**Background**

Makers of etch and deposition equipment need a high-vacuum pump that bolts straight to a process chamber or its gate valve. The gases corrode bearings and leave deposits, and oil must not reach the chamber. The product is a magnetically levitated turbomolecular pump. A dry backing pump and a separate controller are already on site.

**Goals**

- Nitrogen pumping speed of at least 2,200 l/s, with the inlet guarded against a dropped M4 screw or nut.
- Nitrogen compression of at least 10^8.
- Ultimate pressure below 1 × 10^-8 mbar after a bake of the inlet end at 120 °C.
- Continuous running with up to 1.5 mbar at the outlet.
- Full speed within 5 minutes.
- Exhaust passages held at about 70 °C, against deposits.
- A loss of all power at full speed must not let blades or magnet poles touch.

**Constraints**

- Volume: 500 a year.
- Inlet: CF300, outside diameter 356 mm, 30 holes for M10 on 325.4 mm. Outlet: KF40. Purge: KF10.
- Inlet face no more than 450 mm above the floor. Nothing further than 280 mm from the inlet's axis. Mass no more than 90 kg.
- Works upright, or with its axis horizontal. Stands on the floor by itself.
- Process gases: chlorine, fluorine and hydrogen bromide.
- Controller: one cable with 55 contacts of 8 A. It gives 1,500 W to the motor, at up to 75 V a phase, and feeds the levitation. A second cable, with an 8-pole M12 plug, serves temperature control at 24 V. Heaters may draw 1,200 W at 230 V.
- Water: 2 l/min at 3 bar, 5 to 25 °C, 1/4 inch pipe thread. Purge nitrogen: 20 to 50 sccm.

**Design reasoning**

## What the inlet leaves to work with

The CF300 flange leaves room for a throat of 286 mm. Blades that reach a radius of 141.5 from a hub of 45 sweep π(14.15² − 4.5²) = 565 cm². Nitrogen arrives at about 11.8 l/s per cm², so 6,670 l/s falls on the first row. The brief's 2,200 l/s means catching 33% of it, behind a guard screen.

That needs blades about as fast as the molecules. At 27,000 rpm the tips move at π × 0.283 × 450 = 400 m/s. The price is stress. The drum's rim, at a radius of 100, bears about ρω²r² = 2,760 × 2,827² × 0.1² = 221 MPa in aluminium. In steel it would be 627 MPa. Creep and fatigue of the warm bell have yet to be worked out.

The other load cases:

- The rotor is estimated at 9.6 kg, or 94 N, hanging on the axial magnets when upright.
- On its side, its centre lies 108 mm above the lower radial magnet, of 126 mm between the two. The upper magnet carries 94 × 108/126 = 81 N, the lower one 13 N.
- With no power, a spinning rotor drops onto its stops.

## The choices that set the layout

| Choice | Taken | Weighed against | Why the other loses |
|---|---|---|---|
| Speed | 27,000 rpm | 20,000 rpm | Pumping speed falls roughly in proportion, from an estimated 2,350 to 1,740 l/s |
| Bearings and motor | Inside a bell-shaped rotor | Below the rotor | Column and rotor share 179 mm of height; end to end, the inlet stands at 586 mm, not 407 |
| Last compression | Grooved drag stage | More blade rows | At 1.5 mbar a molecule flies about 0.04 mm, far less than the 2 mm blade gaps |
| Fixed blades | Stamped sheet halves | Milled halves | 18 a pump is 9,000 a year |
| Clamping the blade stack | Wave spring | Casing bears directly | Nine spacers, each 0.05 mm out, leave 0.45 mm of slack or an open joint |
| Base cooling | Water switched by a valve | Constant flow | 600 W lifts a cooled base by an estimated 20 K, to 45 °C, not 70 |

## Nine rows, then grooves

Two tall, open rows at the top give speed: 16 blades, 24 mm high, then 24 blades, 18 mm high. Below them, two rows of 40 blades and five of 48 overlap and give compression. The blades are twisted, because a tip moves faster than a root. Axial gaps are 2 to 2.5 mm.

The rotor's plain skirt then drags gas down eight helical grooves, 7 mm deep at the top and 1.5 mm at the bottom. The gap there is 0.9 mm cold. The drum grows by about 0.3 mm at speed and a landing takes up to 0.25, which leaves 0.35 mm before unequal heating.

Etched mesh with 3.5 mm square holes guards the inlet and leaves about 74% of the throat open. Holes of 4.5 mm would leave 78%, but a headless M4 screw would fall through them, and a long one with a head would reach the blades, 31.5 mm below.

## Floating, and coming down safely

Eight radial magnets, in two rings, work across 0.4 mm gaps. The upper ring is 44 mm long and the lower 20, since the upper one carries most of a horizontal rotor.

Two pot magnets hold the height through a disc on the shaft, with gaps of 0.5 mm. A landed rotor sits 0.2 mm lower. Twice the carrying current then pulls 4 × (0.5/0.7)² = 2.0 times its weight, enough to lift it.

Dry touchdown bearings stand 0.15 mm off the shaft, in ribbons that give 0.1 mm. The shaft can move 0.25 mm, and both magnet rings lie between the bearings, so the poles stay 0.15 mm apart. Tilted, the shaft swings the top blades 0.25 + 0.5 × 88.5/189 = 0.48 mm in a gap of 1.5, and the disc's rim drops 0.3 of its 0.5. The upper bearing has a 45 mm bore, so the 44 mm shaft targets pass through it.

A two-pole magnet on the shaft, under a nickel alloy sleeve, is the motor's rotor. At 65 V and 8 A a phase the winding takes 3 × 65 × 8 = 1,560 VA.

## Warm for the gas, dry for the bearings

A 600 W band heats the base. The water valve shuts while it heats, and opens when base or motor are too warm. Without current it stands open. A 400 W band bakes the inlet end.

Purge nitrogen enters under the column, rises through it, and leaves by a 1 mm gap between column and bell. This is to keep process gas from the bearings; what diffuses back at 20 sccm must be calculated. The coils and sensors in the column are also potted, in case the purge fails.

## Materials and making, at 500 a year

| Pieces | Material | Process | What it asks of the shape |
|---|---|---|---|
| Casing | 304L | Turned from a forged ring | Knife edge and seats true to each other |
| Rotor | Aluminium 2618, nickel plated | Forged, turned, five-axis milled | Cutter room between blades |
| Fixed blades | Aluminium 5052 | Stamped, vanes bent up | Slits round each vane |
| Spacers, drag stator | Aluminium 6061 | Turned; grooves milled | Nesting steps; grooves open at both ends |
| Base, column | Aluminium 6061, plated | Turned, milled | Column seats bored in one set-up |
| Shaft | C45, plated | Turned, hardened, ground | Centres, reliefs, stepped seats |
| Magnet stacks, shaft targets | Electrical steel | Stamped, bonded | Webs wider than the sheet is thick |
| Pot magnets | Mild steel, plated | Turned, milled | Open face groove for the coil |
| Cooling ring and plate | A356 round 304 tubes | Gravity die cast | Draft; wide tube bends |
| Covers round the base, heater strap | 304 | Laser cut, rolled or bent | Holes clear of bends |

Bought parts include the touchdown bearings, springs, motor magnet, sensors, 55-pin connector, heaters, valve, mesh, water fittings, seals and screws. Screws in blind holes in the vacuum are drilled through, so that they trap no gas.

## From the column outward

1. Slide stacks, sensor carriers and motor into the warm column, and pot them.
2. Shrink the targets and the rotor onto the shaft. Balance with disc and nut on, mark these, and take them off.
3. Screw column and drag stator to the base, and lower the rotor in.
4. From below, add the lower bearings, pot magnets, disc and nut.
5. Slide in the fixed blades sideways as halves, each pair followed by its spacer. Add spring, casing and screen.
6. Add the cooling ring. Solder and fit the connector, then shut the bottom with cap and cooling plate.
7. Fit ports, legs, heaters, covers and water parts.

## Check against the brief

| Target | Verdict |
|---|---|
| 2,200 l/s | To be tested; estimate 2,350 behind the screen |
| Compression 10^8 | To be tested; estimates are 5 × 10^7 in the blades, times 150 in the grooves |
| 1 × 10^-8 mbar | To be tested; the seals below the inlet are FKM |
| 1.5 mbar at the outlet | To be tested; estimated limit 2 |
| Full speed in 5 minutes | To be tested; estimate 4 |
| M4 screw or nut kept out | Met: 3.5 mm holes against 4 mm threads and 7 mm nuts |
| 70 °C base, 120 °C bake | To be tested. The unheated outlet pipe may need a heating sleeve, and the baking thermostat, now at 120, a higher setting; a heat balance must settle both |
| Power loss | Met on clearances: 0.15 mm left at the poles, 1 at the blades before they stretch; landing at speed to be tested |
| CF300, KF40, KF10, water thread | Met by design: 356 mm, 30 holes on 325.4, KF rims of 55 and 30, Rc 1/4; to be gauged |
| Inlet at 450 mm | Met: 407 |
| Reach of 280 mm | Met: about 251, at the rear water elbow |
| 90 kg | Met: 75 nominal; the pieces may add up to 79 as shipped |
| Upright or horizontal | To be tested; the upper magnet's 81 N compares with an estimated 230 |
| Stands by itself | Met: eight legs, their edge 148 × cos 27° = 132 mm from the axis |
| Process gases | To be tested; wetted metal is stainless or nickel plated, and the purge is to guard the rest |
| Controller | Contacts met: 53 of 55 used, and 6 of 8 in the M12 plug; 65 V of 75 to be tested |
| Heaters 1,200 W | Met: 1,000 |
| Water and purge supply | To be tested |
| 500 a year | Processes chosen for it; output to be tested |

Trade-offs, of which the first three stay open:

- The motor uses the contacts' whole 8 A during run-up. For a margin it must be wound for more volts: at 70, it takes 7.4 A.
- The lower water fittings clear the floor by less than 2 mm, so the pump must be lifted upright, never tipped. Longer legs must end that; the inlet has 43 mm to spare.
- The steel stacks lose their shrink grip in the aluminium column near 100 °C. Glue and potting must hold them beyond that, and their hot strength isn't shown: it needs a sum and a pull test.
- Grinding the shaft with its rings on, and balancing the rotor as a unit, need steps of their own. Disc and nut must go back to their marks.
- Changing the upper touchdown bearing means taking out the rotor.

One risk I do not accept: what the casing, and the aluminium base round the drum, do in a rotor burst has not been worked out. Before release, calculation and a burst test at full speed must show that both walls, the casing screws and the inlet bolts hold the fragments and the jolt of a rotor that stops dead.

design.py (build123d, millimetres) builds the pieces and their assembly, and ends with product, the parts list, where each made piece names the folder of its shop programs. Its other words: bodies: what moves as one, the first standing still; joins: how the copies of a body hold; joints: a tree, each at 0 in the pose drawn; order: each copy with the way it comes from, and how far; show: about six seconds of the product at work; yearly: how many are made in a year; spec: the ratings, loads, sizes and flows of such a product; harnesses: wires and cables with their ends, holds and runs, cut to length; fills: oil, gas, sand, potting or vacuum in a vessel, not drawn; tolerances: datums, sizes and fits that matter, by piece. Part 1 of 3:

FILE: design.py
"""Magnetically levitated turbomolecular pump: CF300 inlet, KF40 outlet, 27,000 rpm.

Angles run from the outlet toward +x. The main pieces on the pump's axis keep their
heights above the floor. Profiles are (radius, height) or (radius, height, fillet), rising.
"""
from collections import namedtuple
from itertools import accumulate
from math import asin, atan, atan2, cos, degrees, hypot, radians, sin, sqrt, tan

from build123d import *


PITCH = {3: 0.5, 4: 0.7, 5: 0.8, 6: 1, 8: 1.25, 10: 1.5, 12: 1.75}
CLEAR = {3: 3.4, 4: 4.5, 5: 5.5, 6: 6.6, 8: 9, 10: 11, 12: 13}
SINK = {5: (10, 5.5), 6: (11, 6.5)}  # counterbores: diameter, depth
SHRINK, SPIN_SHRINK, STACK_SHRINK = 0.015, 0.04, 0.045  # interference on the radius: rings on the shaft, the bell, the warm column
FIT, GLUE_GAP, SLIP, WIDE_SLIP = 0.005, 0.025, 0.05, 0.1  # play on the radius: close seats, glued seats, spigots under and over a diameter of 200
SQUEEZE, GROOVE_WIDTH = 0.25, 1.25  # O-ring grooves, as shares of the cord

Screws = namedtuple("Screws", "m length r angles")


def spaced(count, start=0):
    return [start + 360 * k / count for k in range(count)]


# Heights of the main faces
PLATE_Z, BASE_Z, RING_Z, DECK_Z, JOINT_Z, FLANGE_Z, INLET_Z = 5, 17, 79, 89, 171, 379, 407

# Casing; the inlet is CF300
FLANGE_R, NECK_R, BODY_R, RIM_R = 178, 149, 168, 176.5
RIM_Z, FLARE_Z, SHOULDER_Z = 198, 231, 349
CF_WALL_R, CF_TIP_R, CF_TIP, CF_FLOOR, CF_FLANK, CF_HOLE = 156.75, 153.65, 0.65, 1.2, 20, 10.4
INLET_BOLTS = Screws(10, 50, 162.7, spaced(30, -6))
COVER_BOLTS = INLET_BOLTS._replace(angles=[INLET_BOLTS.angles[k] for k in (0, 8, 15, 23)])
COVER_T, WASHER = 3, (5.25, 10, 2)
THROAT_R, BORE_R, WALL = 143, 153, 10
CASING_SCREWS = Screws(10, 40, 163.5, spaced(12))  # hexagon heads: a spanner reaches them behind the skirt
SCREEN_R, SCREEN_Z, SCREEN_T, SCREEN_RIM_T = 150.5, 399, 0.5, 0.8
MESH_PITCH, MESH_WEB = 4, 0.5
SCREEN_SCREWS, SCREW_VENT = Screws(3, 6, 147, spaced(6)), 1  # screws in blind holes in the vacuum are drilled through

# Blade stages from the drag stage upward: a stator, then a rotor row; leans and thicknesses at a blade's root and tip.
# The blades of the lower and middle rows overlap, for compression; the two top rows are open, for speed
Stage = namedtuple("Stage", "stator row gap hub_r blades leans thicknesses vanes lean")
LOWER = Stage(4, 5, 2, 92, 48, (23, 15), (1.2, 0.7), 48, 15)
MIDDLE = Stage(7, 9, 2.5, 75, 40, (36, 22), (1.4, 0.7), 40, 22)
UPPER = Stage(13, 18, 2.5, 56, 24, (50, 32), (1.6, 0.8), 28, 34)
TOP = Stage(13, 24, 2.5, 45, 16, (48, 35), (1.8, 0.8), 24, 35)
STAGES = [LOWER] * 5 + [MIDDLE] * 2 + [UPPER, TOP]
STACK_Z, TIP_R, STATOR_R, HUB_GAP, RIB = 185, 141.5, 148, 2, 4
STATOR_T, STATOR_PLAY, SPOKE, SLIT, VANE_BEND = 0.6, 0.25, 3, 1, 1
NEST, SPACER_R, TOP_SPACER_H, VENT_D = 2, 152.5, 11, 3
STACK_SPRING = (145, SPACER_R, 4)  # a wave spring, 8 high when free, clamps the stack whatever its tolerances add up to


def stage_height(stage):
    return stage.stator + stage.row + 2 * stage.gap


STAGE_Z = list(accumulate(map(stage_height, STAGES[:-1]), initial=STACK_Z))
ROW_Z = [z + stage.stator + stage.gap for stage, z in zip(STAGES, STAGE_Z)]
CLAMP_Z = STAGE_Z[-1] + TOP_SPACER_H + STACK_SPRING[2]

# Drag stage; its grooves grow shallower toward the outlet
DRUM_R, DRAG_GAP, DRAG_R, DRAG_Z, DRAG_SEAT_Z, DRAG_TOP = 100, 0.9, 124, 108, 165, 177
DRAG_STARTS, DRAG_LEAD, DRAG_DEPTHS, DRAG_LAND = 8, 160, (1.5, 7), 5
DRAG_SCREWS = Screws(6, 16, 133, spaced(6, 15))

# Rotor and shaft; the bell bears 230 MPa at full speed and its drum grows by 0.3
WEB_Z, WEB_T, ROTOR_TOP = 305, 15, ROW_Z[-1] + TOP.row
SPIGOT_R, HEAD_R, HEAD_T, BALANCE_R, BALANCE_T = 12, 29, 16, 30, 4
ROTOR_SCREWS, LOCK_WASHER = Screws(6, 30, 21, spaced(6)), (3.25, 5.4, 1.8)
PLATE_TRIM, DISC_TRIM = Screws(4, BALANCE_T, 25, spaced(6, 30)), Screws(3, 4, 0, spaced(6))  # tapped for balancing weights in two planes
CORE_R, SEAT_STEP, LEAD_IN, CENTRE_DEPTH, COVE_R, TARGET_R, MAGNET_R = 15, 0.5, 1.5, 2.5, 1, 22, 19
AIR_GAP, AXIAL_GAP, SENSOR_GAP, TOUCH_GAP, TOUCH_END = 0.4, 0.5, 0.6, 0.15, 0.2
DISC_R, DISC_T, DISC_BORE_R, DISC_HUB_R = 38, 8, 8, 12
NUT_M, NUT_PITCH, NUT_FLATS, NUT_H, NUT_DEPTH, STUD_L, STUD_RELIEF = 12, 1, 22, 16, 14.5, 12, 3
PULSE_R, PULSE_D, PULSE_H, HALL_D, HALL_L = 8.5, 3, 2, 4, 8  # two magnets in the nut and two Hall sensors give speed and angle

# Column with radial magnets, sensors and motor; pairs of sizes are for the lower and the upper bearing
COLUMN_Z, COLUMN_SHOULDER_Z, COLUMN_TOP, COLUMN_FLANGE_T = 88, 276, 287, 10
COLUMN_R, COLUMN_FOOT_R, COLUMN_FLANGE_R, BOSS_R, PURGE_GAP = 59, 62, 77, 43.5, 1
COLUMN_SCREWS = Screws(6, 20, 70, spaced(6, 30))
STACK_R, MOTOR_R = (51.5, 51), 51.25  # the bore narrows upward, so each stack slides freely up to its seat
RADIAL_H, CARRIER_H, MOTOR_H, MOTOR_Z = (20, 44), 32, 30, 158
RADIAL_Z = [MOTOR_Z - CARRIER_H - RADIAL_H[0], MOTOR_Z + MOTOR_H + CARRIER_H]
POLES, POLE_W, BACK_R, COIL_R, COIL_L, COIL_BUILD = spaced(8, 22.5), 10, 43, 27, 14, 6
SLOTS, TOOTH_W, SLOT_R, SLOT_MOUTH, END_TURN, LINER = 12, 6, (24, 34), 2, 13, 0.3
SENSORS, SENSOR_D, SENSOR_L, SENSOR_Z, CARRIER_WEB, CARRIER_R = spaced(4), 6, 14, 12, 10, (24, 49)
KEY_A, KEY_R, KEY_D, KEY_HOLE = 135, 46.5, 4, 4.1
CHANNELS, CHANNEL_R, CHANNEL_D, SLEEVE_WALL = spaced(8), 40, 5, 0.25
MAGNET_WAYS, PHASE_WAY, THERMISTOR_WAY = (45, 225), 315, 135  # channels; the other four are the position sensors' alone
THERMISTOR = (3, 5, 1.5)
DISTANCE_H, TARGET_H = 13, (40, 64)
TARGET_Z = [MOTOR_Z - DISTANCE_H - TARGET_H[0], MOTOR_Z + MOTOR_H + DISTANCE_H]

# Touchdown bearings, each in a corrugated damper ribbon
UPPER_BEARING, LOWER_BEARING = (45, 68, 12), (20, 37, 9)  # sizes 71909 and 71904
RIBBON_T, BEARING_SPRING, SHIM = 0.5, (31, 34, 2), (13, 18.5, 1)  # the shim is DIN 988
RETAINER_T, RETAINER_SCREWS = 2, Screws(4, 8, 39, spaced(4))
FOOT_T, FOOT_SPIGOT, FOOT_BOSS_R, FOOT_LIP, NOTCH_R, NOTCH_W = 8, 8, 25, 4, 45, 9  # the lower retainer
FOOT_SCREWS = Screws(5, 20, 57, spaced(4, 22.5))

# Axial magnets
YOKE_R, YOKE_BORE_R, YOKE_H, LOWER_YOKE_H, YOKE_FLOOR, YOKE_A = 49, 16.5, 19, 22, 5, 67.5
AXIAL_COIL_R, AXIAL_COIL_H, YOKE_SPACER_R = (24, 34), 14, 39.5
YOKE_TOP = COLUMN_Z - FOOT_T
YOKE_Z = YOKE_TOP - YOKE_H
DISC_Z = YOKE_Z - AXIAL_GAP - DISC_T
YOKE_SPACER_Z = DISC_Z - AXIAL_GAP
LOWER_YOKE_Z = YOKE_SPACER_Z - LOWER_YOKE_H
YOKE_SCREWS = Screws(5, 60, 44, spaced(4, 45))
PROBE_M, PROBE_PITCH, PROBE_L = 5, 0.5, 10
PROBE_TOP = DISC_Z - NUT_H - SENSOR_GAP

# Base
FOOT_R, DECK_R, FLAT_R = 120, 175, 114
WAIST_R, WAIST_Z, FLOOR_Z, ROOM_R, BOLT_WAY = 140, (109, 151), 100, 66, 19
CASING_SEAL, CASING_SEAL_Z = (299, 4), 177  # O-rings: bore, cord
CAP_R, CAP_T, CAP_FLOOR, CAP_SEAL = 86, 10, 4, (137, 3)
CAP_SCREWS = Screws(5, 12, 79, spaced(8, 22.5))
EARTH_M, EARTH_L, EARTH_A, EARTH_Z = 5, 10, 232, 45
BASE_HEATER_Z, SERVICE_A, PT100_A, PT100_Z, PT100_L = 134, 280, 290, 115, 14

# Ports: outlet KF40, purge KF10
KF = namedtuple("KF", "r recess_r tube_r bore_r")
KF40, KF10, KF_RIM, KF_RECESS, KF_TAPER, KF_WEB = KF(27.5, 20.6, 20, 17.5), KF(15, 6.1, 7, 3), 3, 2.5, 15, 3.9
OUTLET_Z, OUTLET_L, OUTLET_FLANGE_R, OUTLET_FLANGE_T, OUTLET_SEAL = 49, 80, 31, 10, (38, 2.5)
DUCT_R, DUCT_L, DUCT_W, DUCT_CORNER, DUCT_Z = 88, 48, 26, 12, 38
OUTLET_SCREWS = Screws(4, 16, 26.5, spaced(4, 45))
PURGE_A, PURGE_Z, PURGE_L, BLANK_T, CLAMP_TURN = 40, 43, 51, 5, 15
PURGE_M, PURGE_PITCH, PURGE_THREAD, COLLAR_R, COLLAR_T, COLLAR_FLATS, PURGE_SEAL = 14, 1, 14, 13.5, 5, 24, (17, 2)
SOCKET_A, SOCKET_Z, SOCKET_SIDE, SOCKET_T, SOCKET_R, SOCKET_L, SOCKET_BORE, SOCKET_SEAL = -40, 46, 40, 3, 17.5, 36, 26, (29, 2)
SOCKET_SCREWS = Screws(3, 10, 22, spaced(4, 45))
PIN_TAIL, PINS = 4, [(3 * i + 1.5 * j, 2.6 * j) for j in range(-4, 5) for i in range(-4, 5) if i * i + i * j + j * j <= 13]

# Legs, cooling ring and cooling plate
LEG_FLATS, LEG_TAP = 25, 10
LEGS = Screws(12, 28, 148, [a + side * 18 for a in spaced(4) for side in (-1, 1)])
RING_R, RING_NOTCH, PLATE_R, CAST_DRAFT = (122, 176), 50, 123, 2
RING_SCREWS = Screws(8, 25, LEGS.r, spaced(8)[1:])
PLATE_SCREWS = Screws(6, 16, 110, spaced(4, 67.5))
TUBE_D, TUBE_WALL, TUBE_BEND, TUBE_GRIP, TUBE_STUB = 6, 1, 14, 12, 26
RING_PORTS, PLATE_PORTS, PLATE_OFFSET = (165, 218), (180, 180), 19
RING_LANE, RING_TURN_A, PLATE_LANE = LEGS.r + TUBE_BEND, 38, 92
RING_TUBE_Z, PLATE_TUBE_Z = (RING_Z + DECK_Z) / 2, (PLATE_Z + BASE_Z) / 2
UNION_GRIP, UNION_L, PIPE_D, PIPE_PITCH, PIPE_L = 10, 34, 13.2, 1.337, 8  # R 1/4 pipe thread
ELBOW_REACH, ELBOW_H, HOSE_D, HOSE_GRIP, HOSE_Z = 16, 28, 10, 12, 200

# The controller holds the base at 70 C: it shuts the water valve while it heats, and opens it when base or motor are too warm
VALVE_Z, VALVE_ASIDE, VALVE_FOOT, VALVE_BODY, VALVE_H, VALVE_PORT, VALVE_SCREW_L, VALVE_ROWS = 161, 16, 4, 22, 58, 32, 12, (-5, 5)
RISER_Y = PLATE_R + TUBE_STUB + UNION_L - UNION_GRIP + ELBOW_REACH
RISER_R = hypot(PLATE_OFFSET, RISER_Y)
VALVE_A = PLATE_PORTS[1] + degrees(atan(PLATE_OFFSET / RISER_Y) + asin(VALVE_ASIDE / RISER_R))

# Skirt: the angles that each sheet spans, and its screws as (angle, height)
SKIRT_T, SKIRT_GAP, SKIRT_ROWS, PANEL_ROWS = 0.8, 0.5, (98, 165), (105, 166)
Sheet = namedtuple("Sheet", "start end screws")
FRONT_COVER = Sheet(-60, 105, [(a, z) for a in (-38.5, 38.5, 99) for z in SKIRT_ROWS])
REAR_COVER = Sheet(105, 255, [(a, z) for a in (111, 142, 218, 249) for z in SKIRT_ROWS])
SIDE_PANEL = Sheet(255, 300, [(a, z) for a in (263, 292) for z in PANEL_ROWS])
SKIRT_SCREWS = FRONT_COVER.screws + REAR_COVER.screws + SIDE_PANEL.screws
VALVE_SCREWS = [(VALVE_A, VALVE_Z + row) for row in VALVE_ROWS]  # through the rear cover
SKIRT_M, SKIRT_SCREW_L, CORD_NOTCH_W, CORD_NOTCH_Z = 4, 8, 6, (102, 120)

# Heaters, and the strap that clamps the baking heater; a heater is its radius, width, thickness and the drop of its terminal box
BAND_Z, BAND_A, STRAP_W, STRAP_R, STRAP_T, STRAP_OPEN, STRAP_FLAT = 332, 1.5, 20, 176, 0.8, 3.5, 3
LUG_H, LUG_BEND, LUG_SCREW, LUG_SCREW_PITCH = 8, 1, Screws(3, 25, 0, []), 12
CLIPS, CLIP_W, CLIP_T, CLIP_SLOPE, CLIP_BEND, CLIP_PRELOAD = spaced(6, BAND_A + 30), 16, 0.5, 45, 2, 0.15
BAKING_HEATER, BASE_HEATER, HEATER_OPEN = (BODY_R, 16, 7.5, 26), (WAIST_R, 26, 3, 0), 2
HEATER_LUG, HEATER_SCREW = (4, 12, 12), Screws(4, 20, WAIST_R + 8, [])
BOX_SIDE, BOX_T, BOX_FLOOR, BOX_ROOM_R, PLUG_T, PLUG_R, PLUG_L, PLUG_PIN_R, PLUG_WINDOW = 30, 22, 5, 13, 8.5, 10, 14, 4, 24
PLUG_SCREWS, PLUG_WALL, PLUG_FLOOR = Screws(3, 16, 16.5, spaced(4, 45)), 2, 3

# What holds, guards and parts the wiring
SENSOR_PIN, SENSOR_PIN_PITCH, PAIR_D = 2.5, 1.2, 1.7  # a radial sensor's solder pins and its screened pair
GATHER_R, GATHER_Z = (47.5, 46), [z - 2.2 for z in RADIAL_Z]  # the magnets' leads run round under their stacks
WINDOW_R, WINDOW_W, BORE_SLEEVE = 41, 16, (1.5, 12)  # the power leads' notch in the lower retainer; wall and length of the connector's sleeve
MOUNT_L, MOUNT_W, MOUNT_H, MOUNT_FOOT, MOUNT_REACH, TIE_SLOT = 15, 7, 5.5, 2, 8, (3.2, 1.5)
LOOM_R, LOOM_Z, LOOM_TIES, MOUNT_SCREW = 56, 72, (72, 162), Screws(3, 6, 0, [])
POSTS, POST_D, POST_L, POST_HEAD = Screws(4, 7, 55, (240, 281, 349)), 5, 40, (9, 4)  # for the sensors', the motor's and the magnets' slack
BOND_SCREW, LUG_T = Screws(4, 8, 57, [257]), 0.8
YOKE_PLUG_H, YOKE_PLUG_L, YOKE_PLUG_IN, YOKE_SOCKET_L, YOKE_PLUG_PITCH, EAR = 6.5, 7, 6, 15, 2.5, 7
PEG_D, PEG_L, PEG_X, PEG_HOLE = 2.2, 2, (-2.5, -12.5), (2.5, 2.5)  # two pegs place a yoke socket; diameter and depth of their holes
GLAND_A, CONTROL_A, PANEL_Z, PANEL_M, PANEL_PITCH, PANEL_THREAD, PANEL_NUT = 197, 235, 130, 12, 1.5, 8, (15, 3)
GLAND_L, CONTROL_L, VALVE_CABLE_D, PT100_CABLE_D = 22, 14, 4, 3
COVER_TIES = [(251, PT100_Z), (215, PANEL_Z)]  # angle and height: they hold the two cables off the base heater

FLIP = Rot(180, 0, 0)
ON_FACE = (Align.CENTER, Align.CENTER, Align.MIN)


def polar(r, angles, z=0):
    """Upright places round the axis."""
    return [Rot(0, 0, a) * Pos(0, -r, z) for a in angles]


def circle_of(screws, z=0, down=False):
    """Places of a ring of screws; heads point up, or down."""
    return [place * FLIP if down else place for place in polar(screws.r, screws.angles, z)]


def radial(a, r, z):
    """A place whose z points away from the axis and whose y points up."""
    return Rot(0, 0, a) * Pos(0, -r, z) * Rot(90, 0, 0)


def tap_depths(m, thread):
    """Depth of the full thread and of the core drill's full diameter."""
    return thread, thread + 2 * PITCH[m]


def section(outside, inside=None):
    """The half section of a turned piece, solid if it has no inside profile."""
    points = outside + (inside or [(0, outside[0][1]), (0, outside[-1][1])])[::-1]
    with BuildSketch() as sketch:
        with BuildLine():
            Polyline([p[:2] for p in points], close=True)
        make_face()
        for r, z, radius in [p for p in points if len(p) == 3]:
            fillet(sketch.vertices().sort_by_distance((r, z, 0))[0], radius)
    return Plane.XZ * sketch.sketch.face()


def straight(r, z0, z1):
    return [(r, z0), (r, z1)]


def blind_hole(d, depth):
    """Profile of a drilled hole under z = 0."""
    return [(0, -depth - 0.3 * d), (d / 2, -depth)]


def tapped_hole(m, thread):
    """A blind tapped hole under z = 0, to be subtracted."""
    core, (thread, drilled) = m - PITCH[m], tap_depths(m, thread)
    return Solid.revolve(section(blind_hole(core, drilled) + [(core / 2, -thread), (m / 2, -thread), (m / 2, 0)], [(0, 0)]), 360, Axis.Z)


def seal_groove(seal):
    """Inner radius, outer radius and depth of a face groove; vacuum draws the ring to the inner wall."""
    bore, cord = seal
    return bore / 2, bore / 2 + GROOVE_WIDTH * cord, (1 - SQUEEZE) * cord


def kf_flange(kf, face):
    """Outside of a KF flange, from its tube to its face."""
    return [(kf.tube_r, face - KF_RIM - (kf.r - kf.tube_r) * tan(radians(KF_TAPER))), (kf.r, face - KF_RIM), (kf.r, face)]


def kf_bore(kf, start, face):
    return [(kf.bore_r, start), (kf.bore_r, face - KF_RECESS), (kf.recess_r, face - KF_RECESS), (kf.recess_r, face)]


def thread_for(screws, grip):
    """Thread depth for screws that pass through so much."""
    return screws.length - grip + 2 * PITCH[screws.m]


# ---------------------------------------------------------------- housing

CASING_OUTSIDE = [(RIM_R - 0.5, JOINT_Z), (RIM_R, JOINT_Z + 0.5), (RIM_R, RIM_Z), (BODY_R, FLARE_Z), (BODY_R, SHOULDER_Z),
                  (BODY_R - 4, SHOULDER_Z + 3), (NECK_R, SHOULDER_Z + 6, 3), (NECK_R, FLANGE_Z, 3), (FLANGE_R - 1, FLANGE_Z),
                  (FLANGE_R, FLANGE_Z + 1), (FLANGE_R, INLET_Z - 0.5), (FLANGE_R - 0.5, INLET_Z)]
CASING_INSIDE = [(BORE_R + 1, JOINT_Z), (BORE_R, JOINT_Z + 2.5), (BORE_R, RIM_Z), (BODY_R - WALL, FLARE_Z - 15), (BODY_R - WALL, CLAMP_Z - 25),
                 (BORE_R, CLAMP_Z - 15), (BORE_R, CLAMP_Z), (THROAT_R, CLAMP_Z), (THROAT_R, SCREEN_Z),
                 (SCREEN_R + 0.5, SCREEN_Z), (SCREEN_R + 0.5, INLET_Z - CF_FLOOR), (CF_TIP_R - 0.2, INLET_Z - CF_FLOOR),
                 (CF_TIP_R, INLET_Z - CF_TIP), (CF_WALL_R, INLET_Z - CF_TIP - (CF_WALL_R - CF_TIP_R) * tan(radians(CF_FLANK)), 0.4),
                 (CF_WALL_R, INLET_Z)]
CASING_THREAD, SCREEN_THREAD = thread_for(CASING_SCREWS, JOINT_Z - WAIST_Z[1] + WASHER[2]), thread_for(SCREEN_SCREWS, SCREEN_T + SCREEN_RIM_T)


def make_casing():
    with BuildPart() as casing:
        revolve(section(CASING_OUTSIDE, CASING_INSIDE), Axis.Z)
        with Locations(circle_of(INLET_BOLTS, FLANGE_Z)):
            Cylinder(CF_HOLE / 2, INLET_Z - FLANGE_Z, align=ON_FACE, mode=Mode.SUBTRACT)
        with Locations(circle_of(CASING_SCREWS, JOINT_Z, down=True)):
            add(tapped_hole(CASING_SCREWS.m, CASING_THREAD), mode=Mode.SUBTRACT)
        with Locations(circle_of(SCREEN_SCREWS, SCREEN_Z)):
            add(tapped_hole(SCREEN_SCREWS.m, SCREEN_THREAD), mode=Mode.SUBTRACT)
    return casing.part


def make_inlet_cover():
    with BuildPart() as cover:
        Cylinder(FLANGE_R, COVER_T, align=ON_FACE)
        with Locations(circle_of(COVER_BOLTS)):
            Hole(CLEAR[COVER_BOLTS.m] / 2)
    return cover.part


def make_screen_rim():
    """Clamps the mesh on the casing's ledge."""
    with BuildPart() as rim:
        add(make_ring(THROAT_R, SCREEN_R, SCREEN_RIM_T))
        with Locations(circle_of(SCREEN_SCREWS)):
            Hole(CLEAR[SCREEN_SCREWS.m] / 2)
    return rim.part


SEAL_ROOT_R, SEAL_HALF = BORE_R - (1 - SQUEEZE) * CASING_SEAL[1], GROOVE_WIDTH * CASING_SEAL[1] / 2
BASE_OUTSIDE = [(FOOT_R, BASE_Z), (FOOT_R, DECK_Z), (DECK_R, DECK_Z), (DECK_R, WAIST_Z[0]), (WAIST_R, WAIST_Z[0]),
                (WAIST_R, WAIST_Z[1]), (DECK_R, WAIST_Z[1]), (DECK_R, JOINT_Z), (BORE_R - WIDE_SLIP, JOINT_Z),
                (BORE_R - WIDE_SLIP, CASING_SEAL_Z - SEAL_HALF), (SEAL_ROOT_R, CASING_SEAL_Z - SEAL_HALF),
                (SEAL_ROOT_R, CASING_SEAL_Z + SEAL_HALF), (BORE_R - WIDE_SLIP, CASING_SEAL_Z + SEAL_HALF),
                (BORE_R - WIDE_SLIP, STACK_Z - NEST), (STATOR_R, STACK_Z - NEST), (STATOR_R, STACK_Z)]
BASE_INSIDE = [(CAP_R + 0.5, BASE_Z), (CAP_R + 0.5, BASE_Z + CAP_T + 0.5), (ROOM_R, BASE_Z + CAP_T + 0.5), (ROOM_R, YOKE_TOP),
               (COLUMN_FOOT_R + SLIP, YOKE_TOP), (COLUMN_FOOT_R + SLIP, FLOOR_Z), (DRAG_R, FLOOR_Z, 3), (DRAG_R, DRAG_SEAT_Z),
               (THROAT_R, DRAG_SEAT_Z), (THROAT_R, STACK_Z)]
CAP_TOP = BASE_INSIDE[1][1]
OUTLET, PURGE, SOCKET = radial(0, FLAT_R, OUTLET_Z), radial(PURGE_A, FLAT_R, PURGE_Z), radial(SOCKET_A, FLAT_R, SOCKET_Z)
PT100 = radial(PT100_A, WAIST_R, PT100_Z)
EARTH = radial(EARTH_A, FOOT_R, EARTH_Z)
FLAT_TOP = DECK_Z - 2
BASE_PORTS = [(OUTLET, KF40.bore_r, FLAT_R - DUCT_R), (PURGE, (PURGE_M - PURGE_PITCH) / 2, FLAT_R - ROOM_R + 2),
              (SOCKET, SOCKET_BORE / 2, FLAT_R - ROOM_R + 2)]  # place, radius, depth
BASE_SEALS = [(OUTLET, OUTLET_SEAL), (PURGE, PURGE_SEAL), (SOCKET, SOCKET_SEAL), (Pos(0, 0, CAP_TOP) * FLIP, CAP_SEAL)]
BASE_TAPS = [  # places, thread, depth
    (circle_of(DRAG_SCREWS, DRAG_SEAT_Z), DRAG_SCREWS.m, thread_for(DRAG_SCREWS, DRAG_TOP - DRAG_SEAT_Z - SINK[DRAG_SCREWS.m][1])),
    (circle_of(COLUMN_SCREWS, FLOOR_Z), COLUMN_SCREWS.m, thread_for(COLUMN_SCREWS, COLUMN_FLANGE_T)),
    (circle_of(CAP_SCREWS, CAP_TOP, down=True), CAP_SCREWS.m, thread_for(CAP_SCREWS, CAP_T - SINK[CAP_SCREWS.m][1])),
    (circle_of(PLATE_SCREWS, BASE_Z, down=True), PLATE_SCREWS.m, thread_for(PLATE_SCREWS, BASE_Z - PLATE_Z - SINK[PLATE_SCREWS.m][1])),
    ([OUTLET * place for place in circle_of(OUTLET_SCREWS)], OUTLET_SCREWS.m, thread_for(OUTLET_SCREWS, OUTLET_FLANGE_T)),
    ([SOCKET * place for place in circle_of(SOCKET_SCREWS)], SOCKET_SCREWS.m, thread_for(SOCKET_SCREWS, SOCKET_T)),
    ([radial(a, DECK_R, z) for a, z in SKIRT_SCREWS + VALVE_SCREWS], SKIRT_M, SKIRT_SCREW_L + 1),
    ([PT100], 4, 8), ([EARTH], EARTH_M, EARTH_L + 2)]


def make_base():
    with BuildPart() as base:
        revolve(section(BASE_OUTSIDE, BASE_INSIDE), Axis.Z)
        with Locations(polar(FLAT_R, [0, PURGE_A, SOCKET_A], FLAT_TOP)):  # flats for the ports
            Box(FOOT_R, FOOT_R - FLAT_R + 1, FLAT_TOP, align=(Align.CENTER, Align.MAX, Align.MAX), mode=Mode.SUBTRACT)
        with BuildSketch(Plane((0, -DUCT_R, DUCT_Z))):  # duct from the ring channel to the outlet
            RectangleRounded(DUCT_L, DUCT_W, DUCT_CORNER)
        extrude(amount=FLOOR_Z - DUCT_Z, mode=Mode.SUBTRACT)
        for place, r, depth in BASE_PORTS:
            with Locations(place * FLIP):
                Cylinder(r, depth, align=ON_FACE, mode=Mode.SUBTRACT)
        with Locations(PURGE * FLIP):
            Cylinder(PURGE_M / 2, PURGE_THREAD + 2, align=ON_FACE, mode=Mode.SUBTRACT)
        for place, seal in BASE_SEALS:
            inner, outer, depth = seal_groove(seal)
            with BuildSketch(Plane(place)):
                Circle(outer)
                Circle(inner, mode=Mode.SUBTRACT)
            extrude(amount=-depth, mode=Mode.SUBTRACT)
        for places, m, thread in BASE_TAPS:
            with Locations(places):
                add(tapped_hole(m, thread), mode=Mode.SUBTRACT)
        for screws, d, z0, z1 in ((LEGS, LEGS.m, DECK_Z, WAIST_Z[0]), (RING_SCREWS, RING_SCREWS.m, DECK_Z, WAIST_Z[0]),
                                  (CASING_SCREWS, BOLT_WAY, DECK_Z, WAIST_Z[0]), (CASING_SCREWS, CLEAR[CASING_SCREWS.m], WAIST_Z[1], JOINT_Z)):
            with Locations(circle_of(screws, z0)):
                Cylinder(d / 2, z1 - z0, align=ON_FACE, mode=Mode.SUBTRACT)
    return base.part


CAP_OUTSIDE = straight(CAP_R, 0, CAP_T)
CAP_INSIDE = [(0, 0), (0, CAP_FLOOR), (ROOM_R - 2, CAP_FLOOR), (ROOM_R - 2, CAP_T)]


def sunk_holes(screws):
    """Arguments of the counterbored hole for these screws."""
    return CLEAR[screws.m] / 2, SINK[screws.m][0] / 2, SINK[screws.m][1]


def make_bottom_cap():
    with BuildPart() as cap:
        revolve(section(CAP_OUTSIDE, CAP_INSIDE), Axis.Z)
        with Locations(circle_of(CAP_SCREWS, down=True)):
            CounterBoreHole(*sunk_holes(CAP_SCREWS))
    return cap.part


OUTLET_OUTSIDE = straight(OUTLET_FLANGE_R, 0, OUTLET_FLANGE_T) + [(KF40.tube_r, OUTLET_FLANGE_T)] + kf_flange(KF40, OUTLET_L)
OUTLET_INSIDE = kf_bore(KF40, 0, OUTLET_L)


def make_outlet_port():
    with BuildPart() as port:
        revolve(section(OUTLET_OUTSIDE, OUTLET_INSIDE), Axis.Z)
        with Locations(circle_of(OUTLET_SCREWS)):
            Cylinder(CLEAR[OUTLET_SCREWS.m] / 2, OUTLET_FLANGE_T, align=ON_FACE, mode=Mode.SUBTRACT)
    return port.part


def stud(m, pitch, length, relief):
    """Profile of a threaded end under z = 0, with chamfer and relief."""
    root = m / 2 - 0.75 * pitch
    return [(root, -length), (m / 2, -length + 0.75 * pitch), (m / 2, -relief), (root, -relief), (root, 0)]


PURGE_OUTSIDE = stud(PURGE_M, PURGE_PITCH, PURGE_THREAD, 2) + straight(COLLAR_R, 0, COLLAR_T) + [(KF10.tube_r, COLLAR_T)] + kf_flange(KF10, PURGE_L)
PURGE_INSIDE = kf_bore(KF10, -PURGE_THREAD, PURGE_L)


def make_purge_port():
    with BuildPart() as port:
        revolve(section(PURGE_OUTSIDE, PURGE_INSIDE), Axis.Z)
        with Locations(polar(COLLAR_FLATS / 2, [90, 270])):  # spanner flats
            Box(2 * COLLAR_R, COLLAR_R, COLLAR_T, align=(Align.CENTER, Align.MAX, Align.MIN), mode=Mode.SUBTRACT)
    return port.part


LEG_CORNER_R, LEG_THREAD, LEG_RELIEF = LEG_FLATS / 2 / cos(radians(30)), 20, 4.15


def make_leg():
    """Stud downward, as it is turned."""
    with BuildPart() as leg:
        with BuildSketch():
            RegularPolygon(LEG_FLATS / 2, 6, major_radius=False)
        extrude(amount=RING_Z)
        revolve(section(straight(LEG_CORNER_R + 1, 0, RING_Z - 1.5) + [(LEG_FLATS / 2 - 0.5, RING_Z)]), Axis.Z, mode=Mode.INTERSECT)
        revolve(section(stud(LEGS.m, PITCH[LEGS.m], LEGS.length, LEG_RELIEF)), Axis.Z)
        with Locations((0, 0, RING_Z)):  # for a support frame
            add(tapped_hole(LEG_TAP, LEG_THREAD), mode=Mode.SUBTRACT)
    return leg.part


# ---------------------------------------------------------------- gas path

def blade_section(stage, x):
    """A blade's section at x; its top edge leads as the rotor turns clockwise from above."""
    share = (x - stage.hub_r) / (TIP_R - stage.hub_r)
    ends = [(stage.row / 2 / tan(radians(lean)), t / 2 / sin(radians(lean))) for lean, t in zip(stage.leans, stage.thicknesses)]
    run, half = (root + share * (tip - root) for root, tip in zip(*ends))
    return Face(Wire.make_polygon([(x, run - half, 0), (x, run + half, 0), (x, half - run, stage.row), (x, -half - run, stage.row)]))


def blade(stage):
    """One tapered and twisted blade along x."""
    with BuildPart() as one:
        loft([blade_section(stage, x) for x in (stage.hub_r - RIB, TIP_R + 1)], ruled=True)
        Cylinder(TIP_R, stage.row, align=ON_FACE, mode=Mode.INTERSECT)
    return one.part


ROW_TOP = {stage: z + stage.row for stage, z in zip(STAGES, ROW_Z)}
HUB_Z = [STACK_Z - LOWER.gap, *ROW_TOP.values()]
ROTOR_HUB = straight(DRUM_R, DRAG_Z, HUB_Z[0]) + [point for stage, z in zip(ROW_TOP, HUB_Z) for point in straight(stage.hub_r, z, ROW_TOP[stage])]
DRUM_T, BELL_FILLET, CUP_R = 7, 10, 33
BELL_R, BELL_Z, BELL_NECK_R = COLUMN_R + PURGE_GAP, COLUMN_SHOULDER_Z + 2, BOSS_R + 1.5  # the narrow gap round the column keeps the purge gas fast
ROTOR_INSIDE = [(DRUM_R - DRUM_T, DRAG_Z), (DRUM_R - DRUM_T, 160, BELL_FILLET), (74, 182, BELL_FILLET), (74, 205, BELL_FILLET),
                (BELL_R, 228, BELL_FILLET), (BELL_R, BELL_Z, 6), (BELL_NECK_R, BELL_Z), (BELL_NECK_R, WEB_Z, 8),
                *straight(SPIGOT_R, WEB_Z, WEB_Z + WEB_T), (CUP_R, WEB_Z + WEB_T, 2), (CUP_R, ROTOR_TOP)]


def make_rotor():
    blades = {stage: blade(stage) for stage in ROW_TOP}
    with BuildPart() as rotor:
        revolve(section(ROTOR_HUB, ROTOR_INSIDE), Axis.Z)
        add([Rot(0, 0, a) * Pos(0, 0, z) * blades[stage] for stage, z in zip(STAGES, ROW_Z) for a in spaced(stage.blades)])
        with Locations(circle_of(ROTOR_SCREWS, WEB_Z)):
            Cylinder(CLEAR[ROTOR_SCREWS.m] / 2, WEB_T, align=ON_FACE, mode=Mode.SUBTRACT)
    return rotor.part


BALANCE_OUTSIDE, BALANCE_INSIDE = straight(BALANCE_R, 0, BALANCE_T), straight(SPIGOT_R + WIDE_SLIP, 0, BALANCE_T)


def make_balance_plate():
    with BuildPart() as plate:
        revolve(section(BALANCE_OUTSIDE, BALANCE_INSIDE), Axis.Z)
        for screws, d in ((ROTOR_SCREWS, CLEAR[ROTOR_SCREWS.m]), (PLATE_TRIM, PLATE_TRIM.m)):
            with Locations(circle_of(screws)):
                Hole(d / 2)
    return plate.part


Vane = namedtuple("Vane", "x0 x1 root allowance widths window")


def vane(stage):
    """One vane in the flat: it hangs on the spoke along x, in a window that reaches to the next spoke."""
    pitch, lean = radians(360 / stage.vanes), radians(stage.lean)
    x0, x1 = stage.hub_r + HUB_GAP + RIB + SLIT, THROAT_R * cos(pitch) - SLIT
    root, allowance = SPOKE / 2 + 1.25 * STATOR_T, lean * (VANE_BEND + 0.43 * STATOR_T)
    next_spoke = [x * tan(pitch) - SPOKE / 2 / cos(pitch) for x in (x0 - SLIT, x1 + SLIT)]
    widest = (stage.stator - STATOR_T - VANE_BEND * (1 - cos(lean))) / sin(lean)
    widths = [min(widest, y - SLIT - root - allowance) for y in next_spoke]
    window = [(x0 - SLIT, SPOKE / 2), (x0, SPOKE / 2), (x0, root + allowance + widths[0]), (x1, root + allowance + widths[1]),
              (x1, SPOKE / 2), (x1 + SLIT, SPOKE / 2), (x1 + SLIT, next_spoke[1]), (x0 - SLIT, next_spoke[0])]
    return Vane(x0, x1, root, allowance, widths, window)


def make_stator(stage):
    """A half ring of sheet; its vanes are bent up against the lean of the rotor's blades."""
    v = vane(stage)
    hinge = Axis((0, v.root, STATOR_T + VANE_BEND), (1, 0, 0))
    with BuildPart() as one:
        with BuildSketch(Plane.XZ.offset(-v.root)) as root:
            with Locations((v.x0, 0)):
                Rectangle(v.x1 - v.x0, STATOR_T, align=Align.MIN)
        extrude(root.sketch, v.root - SPOKE / 2)
        revolve(root.sketch, hinge, stage.lean)
        with BuildSketch(Plane(Pos(hinge.position) * Rot(stage.lean, 0, 0) * Pos(-hinge.position))):
            Polygon((v.x0, v.root), (v.x1, v.root), (v.x1, v.root + v.widths[1]), (v.x0, v.root + v.widths[0]), align=None)
        extrude(amount=STATOR_T)
    with BuildPart() as stator:
        with BuildSketch():
            Circle(STATOR_R - STATOR_PLAY)
            Circle(stage.hub_r + HUB_GAP, mode=Mode.SUBTRACT)
            with Locations((0, STATOR_PLAY)):
                Rectangle(2 * STATOR_R, STATOR_R, align=(Align.CENTER, Align.MIN), mode=Mode.INTERSECT)
            with PolarLocations(0, stage.vanes // 2, angular_range=180):
                Polygon(v.window[0], *v.window[5:], align=None, mode=Mode.SUBTRACT)
        extrude(amount=STATOR_T)
        with PolarLocations(0, stage.vanes // 2, angular_range=180):
            add(one.part)
    return stator.part


def make_lower_stator():
    return make_stator(LOWER)


def make_middle_stator():
    return make_stator(MIDDLE)


def make_upper_stator():
    return make_stator(UPPER)


def make_top_stator():
    return make_stator(TOP)


def spacer_profiles(stage):
    """The skirt holds a stator and nests on the spigot below; it stops short, so that the rims are clamped."""
    foot, high = 0.3 - NEST, stage_height(stage)
    if stage is TOP:
        outside = straight(BORE_R - WIDE_SLIP, foot, TOP_SPACER_H)
    else:
        outside = straight(SPACER_R, foot, high - NEST) + straight(STATOR_R, high - NEST, high)
    return outside, straight(STATOR_R + WIDE_SLIP, foot, STATOR_T) + straight(THROAT_R, STATOR_T, outside[-1][1])


VENT = radial(0, SPACER_R, MIDDLE.stator + MIDDLE.row / 2)


def make_spacer(stage):
    with BuildPart() as spacer:
        revolve(section(*spacer_profiles(stage)), Axis.Z)
        if stage is MIDDLE:
            with Locations(VENT):  # frees the gas behind the stack
                Hole(VENT_D / 2, SPACER_R - TIP_R)
    return spacer.part


def make_lower_spacer():
    return make_spacer(LOWER)


def make_middle_spacer():
    return make_spacer(MIDDLE)


def make_upper_spacer():
    return make_spacer(UPPER)


def make_top_spacer():
    return make_spacer(TOP)


DRAG_BORE_R = DRUM_R + DRAG_GAP
DRAG_OUTSIDE = straight(DRAG_R - WIDE_SLIP, DRAG_Z, DRAG_SEAT_Z) + straight(THROAT_R - 0.5, DRAG_SEAT_Z, DRAG_TOP)
DRAG_INSIDE = straight(DRAG_BORE_R, DRAG_Z, DRAG_TOP)
DRAG_GROOVE_W = DRAG_LEAD / DRAG_STARTS - DRAG_LAND


def make_drag_stator():
    """Right-hand grooves lead the gas down as the rotor drags it clockwise."""
    start, rise = DRAG_Z - DRAG_GROOVE_W - 1, DRAG_TOP - DRAG_Z + DRAG_GROOVE_W + 2
    with BuildPart() as groove:
        with BuildLine():
            Helix(DRAG_LEAD, rise, DRAG_BORE_R, center=(0, 0, start))
        sweep(section(straight(DRAG_BORE_R + DRAG_DEPTHS[1] + 1, start, start + DRAG_GROOVE_W),
                      straight(DRUM_R, start, start + DRAG_GROOVE_W)), is_frenet=True)
        revolve(section([(DRAG_BORE_R + depth, z) for depth, z in zip(DRAG_DEPTHS, (DRAG_Z - 0.5, DRAG_TOP + 0.5))]), Axis.Z, mode=Mode.INTERSECT)
    with BuildPart() as stator:
        revolve(section(DRAG_OUTSIDE, DRAG_INSIDE), Axis.Z)
        with PolarLocations(0, DRAG_STARTS):
            add(groove.part, mode=Mode.SUBTRACT)
        with Locations(circle_of(DRAG_SCREWS, DRAG_TOP)):
            CounterBoreHole(*sunk_holes(DRAG_SCREWS))
    return stator.part


# ---------------------------------------------------------------- shaft

PAIR_Z = YOKE_TOP + SHIM[2]
PAIR_TOP = PAIR_Z + 2 * LOWER_BEARING[2]
SHAFT_Z, DISC_TOP, LANDING_Z, SHOULDER_SEAT_Z = DISC_Z - STUD_L, PAIR_Z - TOUCH_END, PAIR_TOP + TOUCH_END, TARGET_Z[1] + TARGET_H[1]
SHAFT_TOP, CENTRE_R = WEB_Z + WEB_T + BALANCE_T, CENTRE_DEPTH * tan(radians(30))
LOWER_JOURNAL_R, UPPER_JOURNAL_R = LOWER_BEARING[0] / 2 - TOUCH_GAP, UPPER_BEARING[0] / 2 - TOUCH_GAP
TARGET_BORE_R = (CORE_R - SEAT_STEP, CORE_R + SEAT_STEP)  # the seats are stepped, so a hot target slides only its own length
COVE = [(TARGET_BORE_R[1] - 1.2 * COVE_R, z, COVE_R) for z in (SHOULDER_SEAT_Z - STUD_RELIEF, SHOULDER_SEAT_Z)]  # run-out for the grinding wheel
SHAFT_OUTSIDE = ([(r, DISC_Z + z) for r, z in stud(NUT_M, NUT_PITCH, STUD_L, 0)[:3]]
                 + straight(NUT_M / 2 - 0.75 * NUT_PITCH, DISC_Z, DISC_Z + STUD_RELIEF)
                 + straight(DISC_BORE_R - FIT, DISC_Z + STUD_RELIEF, DISC_TOP) + straight(LOWER_JOURNAL_R, DISC_TOP, LANDING_Z)
                 + straight(DISC_HUB_R, LANDING_Z, TARGET_Z[0]) + [(TARGET_BORE_R[0] - SEAT_STEP, TARGET_Z[0])]
                 + straight(TARGET_BORE_R[0] + SHRINK, TARGET_Z[0] + LEAD_IN, MOTOR_Z - DISTANCE_H)
                 + straight(CORE_R - GLUE_GAP, MOTOR_Z - DISTANCE_H + LEAD_IN, TARGET_Z[1])
                 + straight(TARGET_BORE_R[1] + SHRINK, TARGET_Z[1] + LEAD_IN, COVE[0][1]) + COVE
                 + [(UPPER_JOURNAL_R, SHOULDER_SEAT_Z), (UPPER_JOURNAL_R, WEB_Z - HEAD_T, 1.5)]
                 + straight(HEAD_R, WEB_Z - HEAD_T, WEB_Z) + straight(SPIGOT_R + SPIN_SHRINK, WEB_Z, SHAFT_TOP - 1) + [(SPIGOT_R - 1, SHAFT_TOP)])
ROTOR_THREAD = thread_for(ROTOR_SCREWS, WEB_T + BALANCE_T + LOCK_WASHER[2])


def make_shaft():
    with BuildPart() as shaft:
        revolve(section(SHAFT_OUTSIDE, [(CENTRE_R, SHAFT_Z), (0, SHAFT_Z + CENTRE_DEPTH), (0, SHAFT_TOP - CENTRE_DEPTH), (CENTRE_R, SHAFT_TOP)]), Axis.Z)
        with Locations(circle_of(ROTOR_SCREWS, WEB_Z)):
            add(tapped_hole(ROTOR_SCREWS.m, ROTOR_THREAD), mode=Mode.SUBTRACT)
    return shaft.part


def make_ring(inner, outer, height):
    with BuildPart() as ring:
        with BuildSketch():
            Circle(outer)
            Circle(inner, mode=Mode.SUBTRACT)
        extrude(amount=height)
    return ring.part


def make_target(k, stock=0):
    return make_ring(TARGET_BORE_R[k] - stock, TARGET_R + stock, TARGET_H[k])


def make_lower_target():
    return make_target(0)


def make_upper_target():
    return make_target(1)


def make_distance_ring():
    return make_ring(CORE_R, TARGET_R, DISTANCE_H)


def make_magnet_sleeve():
    return make_ring(MAGNET_R - SHRINK, TARGET_R, MOTOR_H)


DISC_OUTSIDE = straight(DISC_R, 0, DISC_T) + straight(DISC_HUB_R, DISC_T, DISC_TOP - DISC_Z)
DISC_INSIDE = straight(DISC_BORE_R, 0, DISC_TOP - DISC_Z)
DISC_TAPS = [radial(a, DISC_R, DISC_T / 2) for a in DISC_TRIM.angles]
PULSE_PLACES = polar(PULSE_R, (90, 270))

def make_thrust_disc():
    with BuildPart() as disc:
        revolve(section(DISC_OUTSIDE, DISC_INSIDE), Axis.Z)
        with Locations(DISC_TAPS):
            add(tapped_hole(DISC_TRIM.m, DISC_TRIM.length), mode=Mode.SUBTRACT)
    return disc.part


def make_shaft_nut():
    """Its closed end is the target of the axial sensor."""
    with BuildPart() as nut:
        with BuildSketch():
            RegularPolygon(NUT_FLATS / 2, 6, major_radius=False)
        extrude(amount=NUT_H)
        with Locations((0, 0, NUT_H)):
            Hole((NUT_M - NUT_PITCH) / 2, NUT_DEPTH)
            Hole(NUT_M / 2, NUT_DEPTH - 2 * NUT_PITCH)
        with Locations(PULSE_PLACES):
            Hole(PULSE_D / 2 + SLIP, PULSE_H)
    return nut.part


# ---------------------------------------------------------------- column

BEARING_Z, STACK_TOP = COLUMN_TOP - BEARING_SPRING[2] - UPPER_BEARING[2], RADIAL_Z[1] + RADIAL_H[1]
BEARING_LIP_R, LIP_Z = BEARING_SPRING[0], BEARING_Z - 2
COLUMN_OUTSIDE = (straight(COLUMN_FOOT_R, COLUMN_Z, FLOOR_Z) + straight(COLUMN_FLANGE_R, FLOOR_Z, FLOOR_Z + COLUMN_FLANGE_T)
                  + [(COLUMN_R, FLOOR_Z + COLUMN_FLANGE_T, 3), (COLUMN_R, COLUMN_SHOULDER_Z - 3), (COLUMN_R - 3, COLUMN_SHOULDER_Z)]
                  + straight(BOSS_R, COLUMN_SHOULDER_Z, COLUMN_TOP))
COLUMN_INSIDE = ([(STACK_R[0] + SEAT_STEP, COLUMN_Z)] + straight(STACK_R[0], COLUMN_Z + LEAD_IN, MOTOR_Z - CARRIER_H)
                 + straight(MOTOR_R, MOTOR_Z - CARRIER_H + LEAD_IN, RADIAL_Z[1]) + straight(STACK_R[1], RADIAL_Z[1] + LEAD_IN, STACK_TOP)
                 + straight(BACK_R, STACK_TOP, LIP_Z) + straight(BEARING_LIP_R, LIP_Z, BEARING_Z)
                 + straight(UPPER_BEARING[1] / 2 + RIBBON_T, BEARING_Z, COLUMN_TOP))
FOOT_THREAD, RETAINER_THREAD = thread_for(FOOT_SCREWS, FOOT_T), thread_for(RETAINER_SCREWS, RETAINER_T)
KEY, KEY_L = polar(KEY_R, [KEY_A])[0], COLUMN_SHOULDER_Z - RADIAL_Z[0]


def make_column():
    with BuildPart() as column:
        revolve(section(COLUMN_OUTSIDE, COLUMN_INSIDE), Axis.Z)
        with Locations(circle_of(COLUMN_SCREWS, FLOOR_Z)):
            Hole(CLEAR[COLUMN_SCREWS.m] / 2)
        with Locations(KEY):
            Hole(KEY_HOLE / 2, COLUMN_TOP)
        with Locations(circle_of(FOOT_SCREWS, COLUMN_Z, down=True)):
            add(tapped_hole(FOOT_SCREWS.m, FOOT_THREAD), mode=Mode.SUBTRACT)
        with Locations(circle_of(RETAINER_SCREWS, COLUMN_TOP)):
            add(tapped_hole(RETAINER_SCREWS.m, RETAINER_THREAD), mode=Mode.SUBTRACT)
    return column.part


def make_stator_key():
    """Stands in the column; stacks and carriers slide along it, so that poles, sensors and channels line up."""
    with BuildPart() as key:
        Cylinder(KEY_D / 2, KEY_L, align=ON_FACE)
    return key.part


def make_radial_stack(k, stock=0):
    """Eight poles; each neighbouring pair is one magnet. Leads pass between the coils."""
    with BuildPart() as stack:
        with BuildSketch():
            Circle(STACK_R[k] + STACK_SHRINK + stock)
            Circle(BACK_R, mode=Mode.SUBTRACT)
            with Locations(polar(0, POLES)):
                Rectangle(POLE_W, BACK_R + 1, align=(Align.CENTER, Align.MAX))
            Circle(TARGET_R + AIR_GAP - stock, mode=Mode.SUBTRACT)
            with Locations(KEY):
                Circle(KEY_HOLE / 2, mode=Mode.SUBTRACT)
        extrude(amount=RADIAL_H[k])
    return stack.part


def make_lower_radial_stack():
    return make_radial_stack(0)


def make_upper_radial_stack():
    return make_radial_stack(1)


def make_radial_coil(k):
    with BuildPart() as coil:
        with BuildSketch():
            RectangleRounded(POLE_W + 2 * COIL_BUILD, RADIAL_H[k] + 2 * COIL_BUILD, COIL_BUILD)
            Rectangle(POLE_W + 0.2, RADIAL_H[k] + 0.2, mode=Mode.SUBTRACT)
        extrude(amount=COIL_L)
    return coil.part


def make_lower_radial_coil():
    return make_radial_coil(0)


def make_upper_radial_coil():
    return make_radial_coil(1)


def motor_slots(liner=0):
    with BuildSketch() as slots:
        Circle(SLOT_R[1] - liner)
        Circle(SLOT_R[0] + liner, mode=Mode.SUBTRACT)
        with PolarLocations(0, SLOTS):
            Rectangle(MOTOR_R, TOOTH_W + 2 * liner, align=(Align.MIN, Align.CENTER), mode=Mode.SUBTRACT)
    return slots.sketch


def make_motor_stack(stock=0):
    with BuildPart() as stack:
        with BuildSketch():
            Circle(MOTOR_R + STACK_SHRINK + stock)
            Circle(TARGET_R + AIR_GAP - stock, mode=Mode.SUBTRACT)
            add(motor_slots(), mode=Mode.SUBTRACT)
            with PolarLocations(SLOT_R[0], SLOTS, start_angle=180 / SLOTS):
                Rectangle(TOOTH_W, SLOT_MOUTH, mode=Mode.SUBTRACT)
            with Locations(polar(CHANNEL_R, CHANNELS)):
                Circle(CHANNEL_D / 2, mode=Mode.SUBTRACT)
            with Locations(KEY):
                Circle(KEY_HOLE / 2, mode=Mode.SUBTRACT)
        extrude(amount=MOTOR_H)
    return stack.part


def make_motor_winding():
    """Three phases in star, two poles."""
    with BuildPart() as winding:
        extrude(Pos(0, 0, -LINER) * motor_slots(LINER / 3), MOTOR_H + 2 * LINER)
        with Locations((0, 0, -END_TURN), (0, 0, MOTOR_H + LINER)):
            add(make_ring(SLOT_R[0], SLOT_R[1] + 2, END_TURN - LINER))
    return winding.part


CARRIER_OUTSIDE = straight(MOTOR_R - GLUE_GAP, 0, CARRIER_H)
CARRIER_INSIDE = (straight(CARRIER_R[1], 0, SENSOR_Z - CARRIER_WEB / 2) + straight(CARRIER_R[0], SENSOR_Z - CARRIER_WEB / 2, SENSOR_Z + CARRIER_WEB / 2)
                  + straight(CARRIER_R[1], SENSOR_Z + CARRIER_WEB / 2, CARRIER_H))


def make_sensor_carrier():
    """Holds four sensors, and spaces a radial magnet from the motor."""
    with BuildPart() as carrier:
        revolve(section(CARRIER_OUTSIDE, CARRIER_INSIDE), Axis.Z)
        with Locations([radial(a, MOTOR_R, SENSOR_Z) for a in SENSORS]):
            Hole(SENSOR_D / 2, MOTOR_R - TARGET_R)
        with Locations(polar(CHANNEL_R, CHANNELS)):
            Hole(CHANNEL_D / 2)
        with Locations(KEY):
            Hole(KEY_HOLE / 2)
    return carrier.part


def make_upper_retainer():
    with BuildPart() as retainer:
        add(make_ring(BEARING_LIP_R, BOSS_R, RETAINER_T))
        with Locations(circle_of(RETAINER_SCREWS)):
            Hole(CLEAR[RETAINER_SCREWS.m] / 2)
    return retainer.part


YOKES, SPIGOT_TOP = Rot(0, 0, YOKE_A), COLUMN_Z + FOOT_SPIGOT
FOOT_OUTSIDE = (straight(COLUMN_FOOT_R - 0.5, YOKE_TOP, COLUMN_Z) + straight(STACK_R[0] - FIT, COLUMN_Z, SPIGOT_TOP)
                + straight(FOOT_BOSS_R, SPIGOT_TOP, PAIR_TOP + FOOT_LIP))
FOOT_INSIDE = straight(LOWER_BEARING[1] / 2 + RIBBON_T, YOKE_TOP, PAIR_TOP) + straight(YOKE_BORE_R, PAIR_TOP, PAIR_TOP + FOOT_LIP)
YOKE_TAPS = [YOKES * place for place in circle_of(YOKE_SCREWS)]
NOTCHES = [([a for a in CHANNELS if a != PHASE_WAY], NOTCH_R, NOTCH_W), ([PHASE_WAY], WINDOW_R, WINDOW_W)]
LOOM_MOUNTS = [place * FLIP * Pos(-MOUNT_REACH, 0) for place in polar(LOOM_R, LOOM_TIES, YOKE_TOP)]
WIRING_TAPS = [(LOOM_MOUNTS, MOUNT_SCREW.m), (circle_of(POSTS) + circle_of(BOND_SCREW), POSTS.m)]


def make_lower_retainer():
    """Centres the lower touchdown bearings in the column's own bore, and takes their upward load; the leads leave by its notches."""
    with BuildPart() as retainer:
        revolve(section(FOOT_OUTSIDE, FOOT_INSIDE), Axis.Z)
        with BuildSketch(Plane.XY.offset(YOKE_TOP)):
            for angles, r, width in NOTCHES:
                with Locations(polar(COLUMN_FOOT_R, angles)):
                    SlotOverall(2 * (COLUMN_FOOT_R - r), width, rotation=90)
        extrude(amount=FOOT_T + FOOT_SPIGOT, mode=Mode.SUBTRACT)
        for places, d in ((circle_of(FOOT_SCREWS), CLEAR[FOOT_SCREWS.m]), (YOKE_TAPS, YOKE_SCREWS.m), *WIRING_TAPS):
            with Locations(places):
                Hole(d / 2, SPIGOT_TOP)
    return retainer.part


LEAD_HOLE = radial(0, YOKE_R, AXIAL_COIL_H / 2)
HALL_PLACES = polar(PULSE_R, (-45, 45))
UPPER_YOKE = straight(YOKE_R, 0, YOKE_H), straight(YOKE_BORE_R, 0, YOKE_H)
LOWER_YOKE = (straight(YOKE_R, 0, LOWER_YOKE_H),
              straight(YOKE_BORE_R, 0, LOWER_YOKE_H - YOKE_FLOOR) + straight(PROBE_M / 2, LOWER_YOKE_H - YOKE_FLOOR, LOWER_YOKE_H))
YOKE_SOCKETS = {10: Pos(18, 19, LOWER_YOKE_H), 2: Pos(-21, -27, LOWER_YOKE_H) * Rot(0, 0, -90)}  # by their poles: the mouths, on the lower yoke's back


def plug_width(poles):
    return YOKE_PLUG_PITCH * poles / 2 + 2
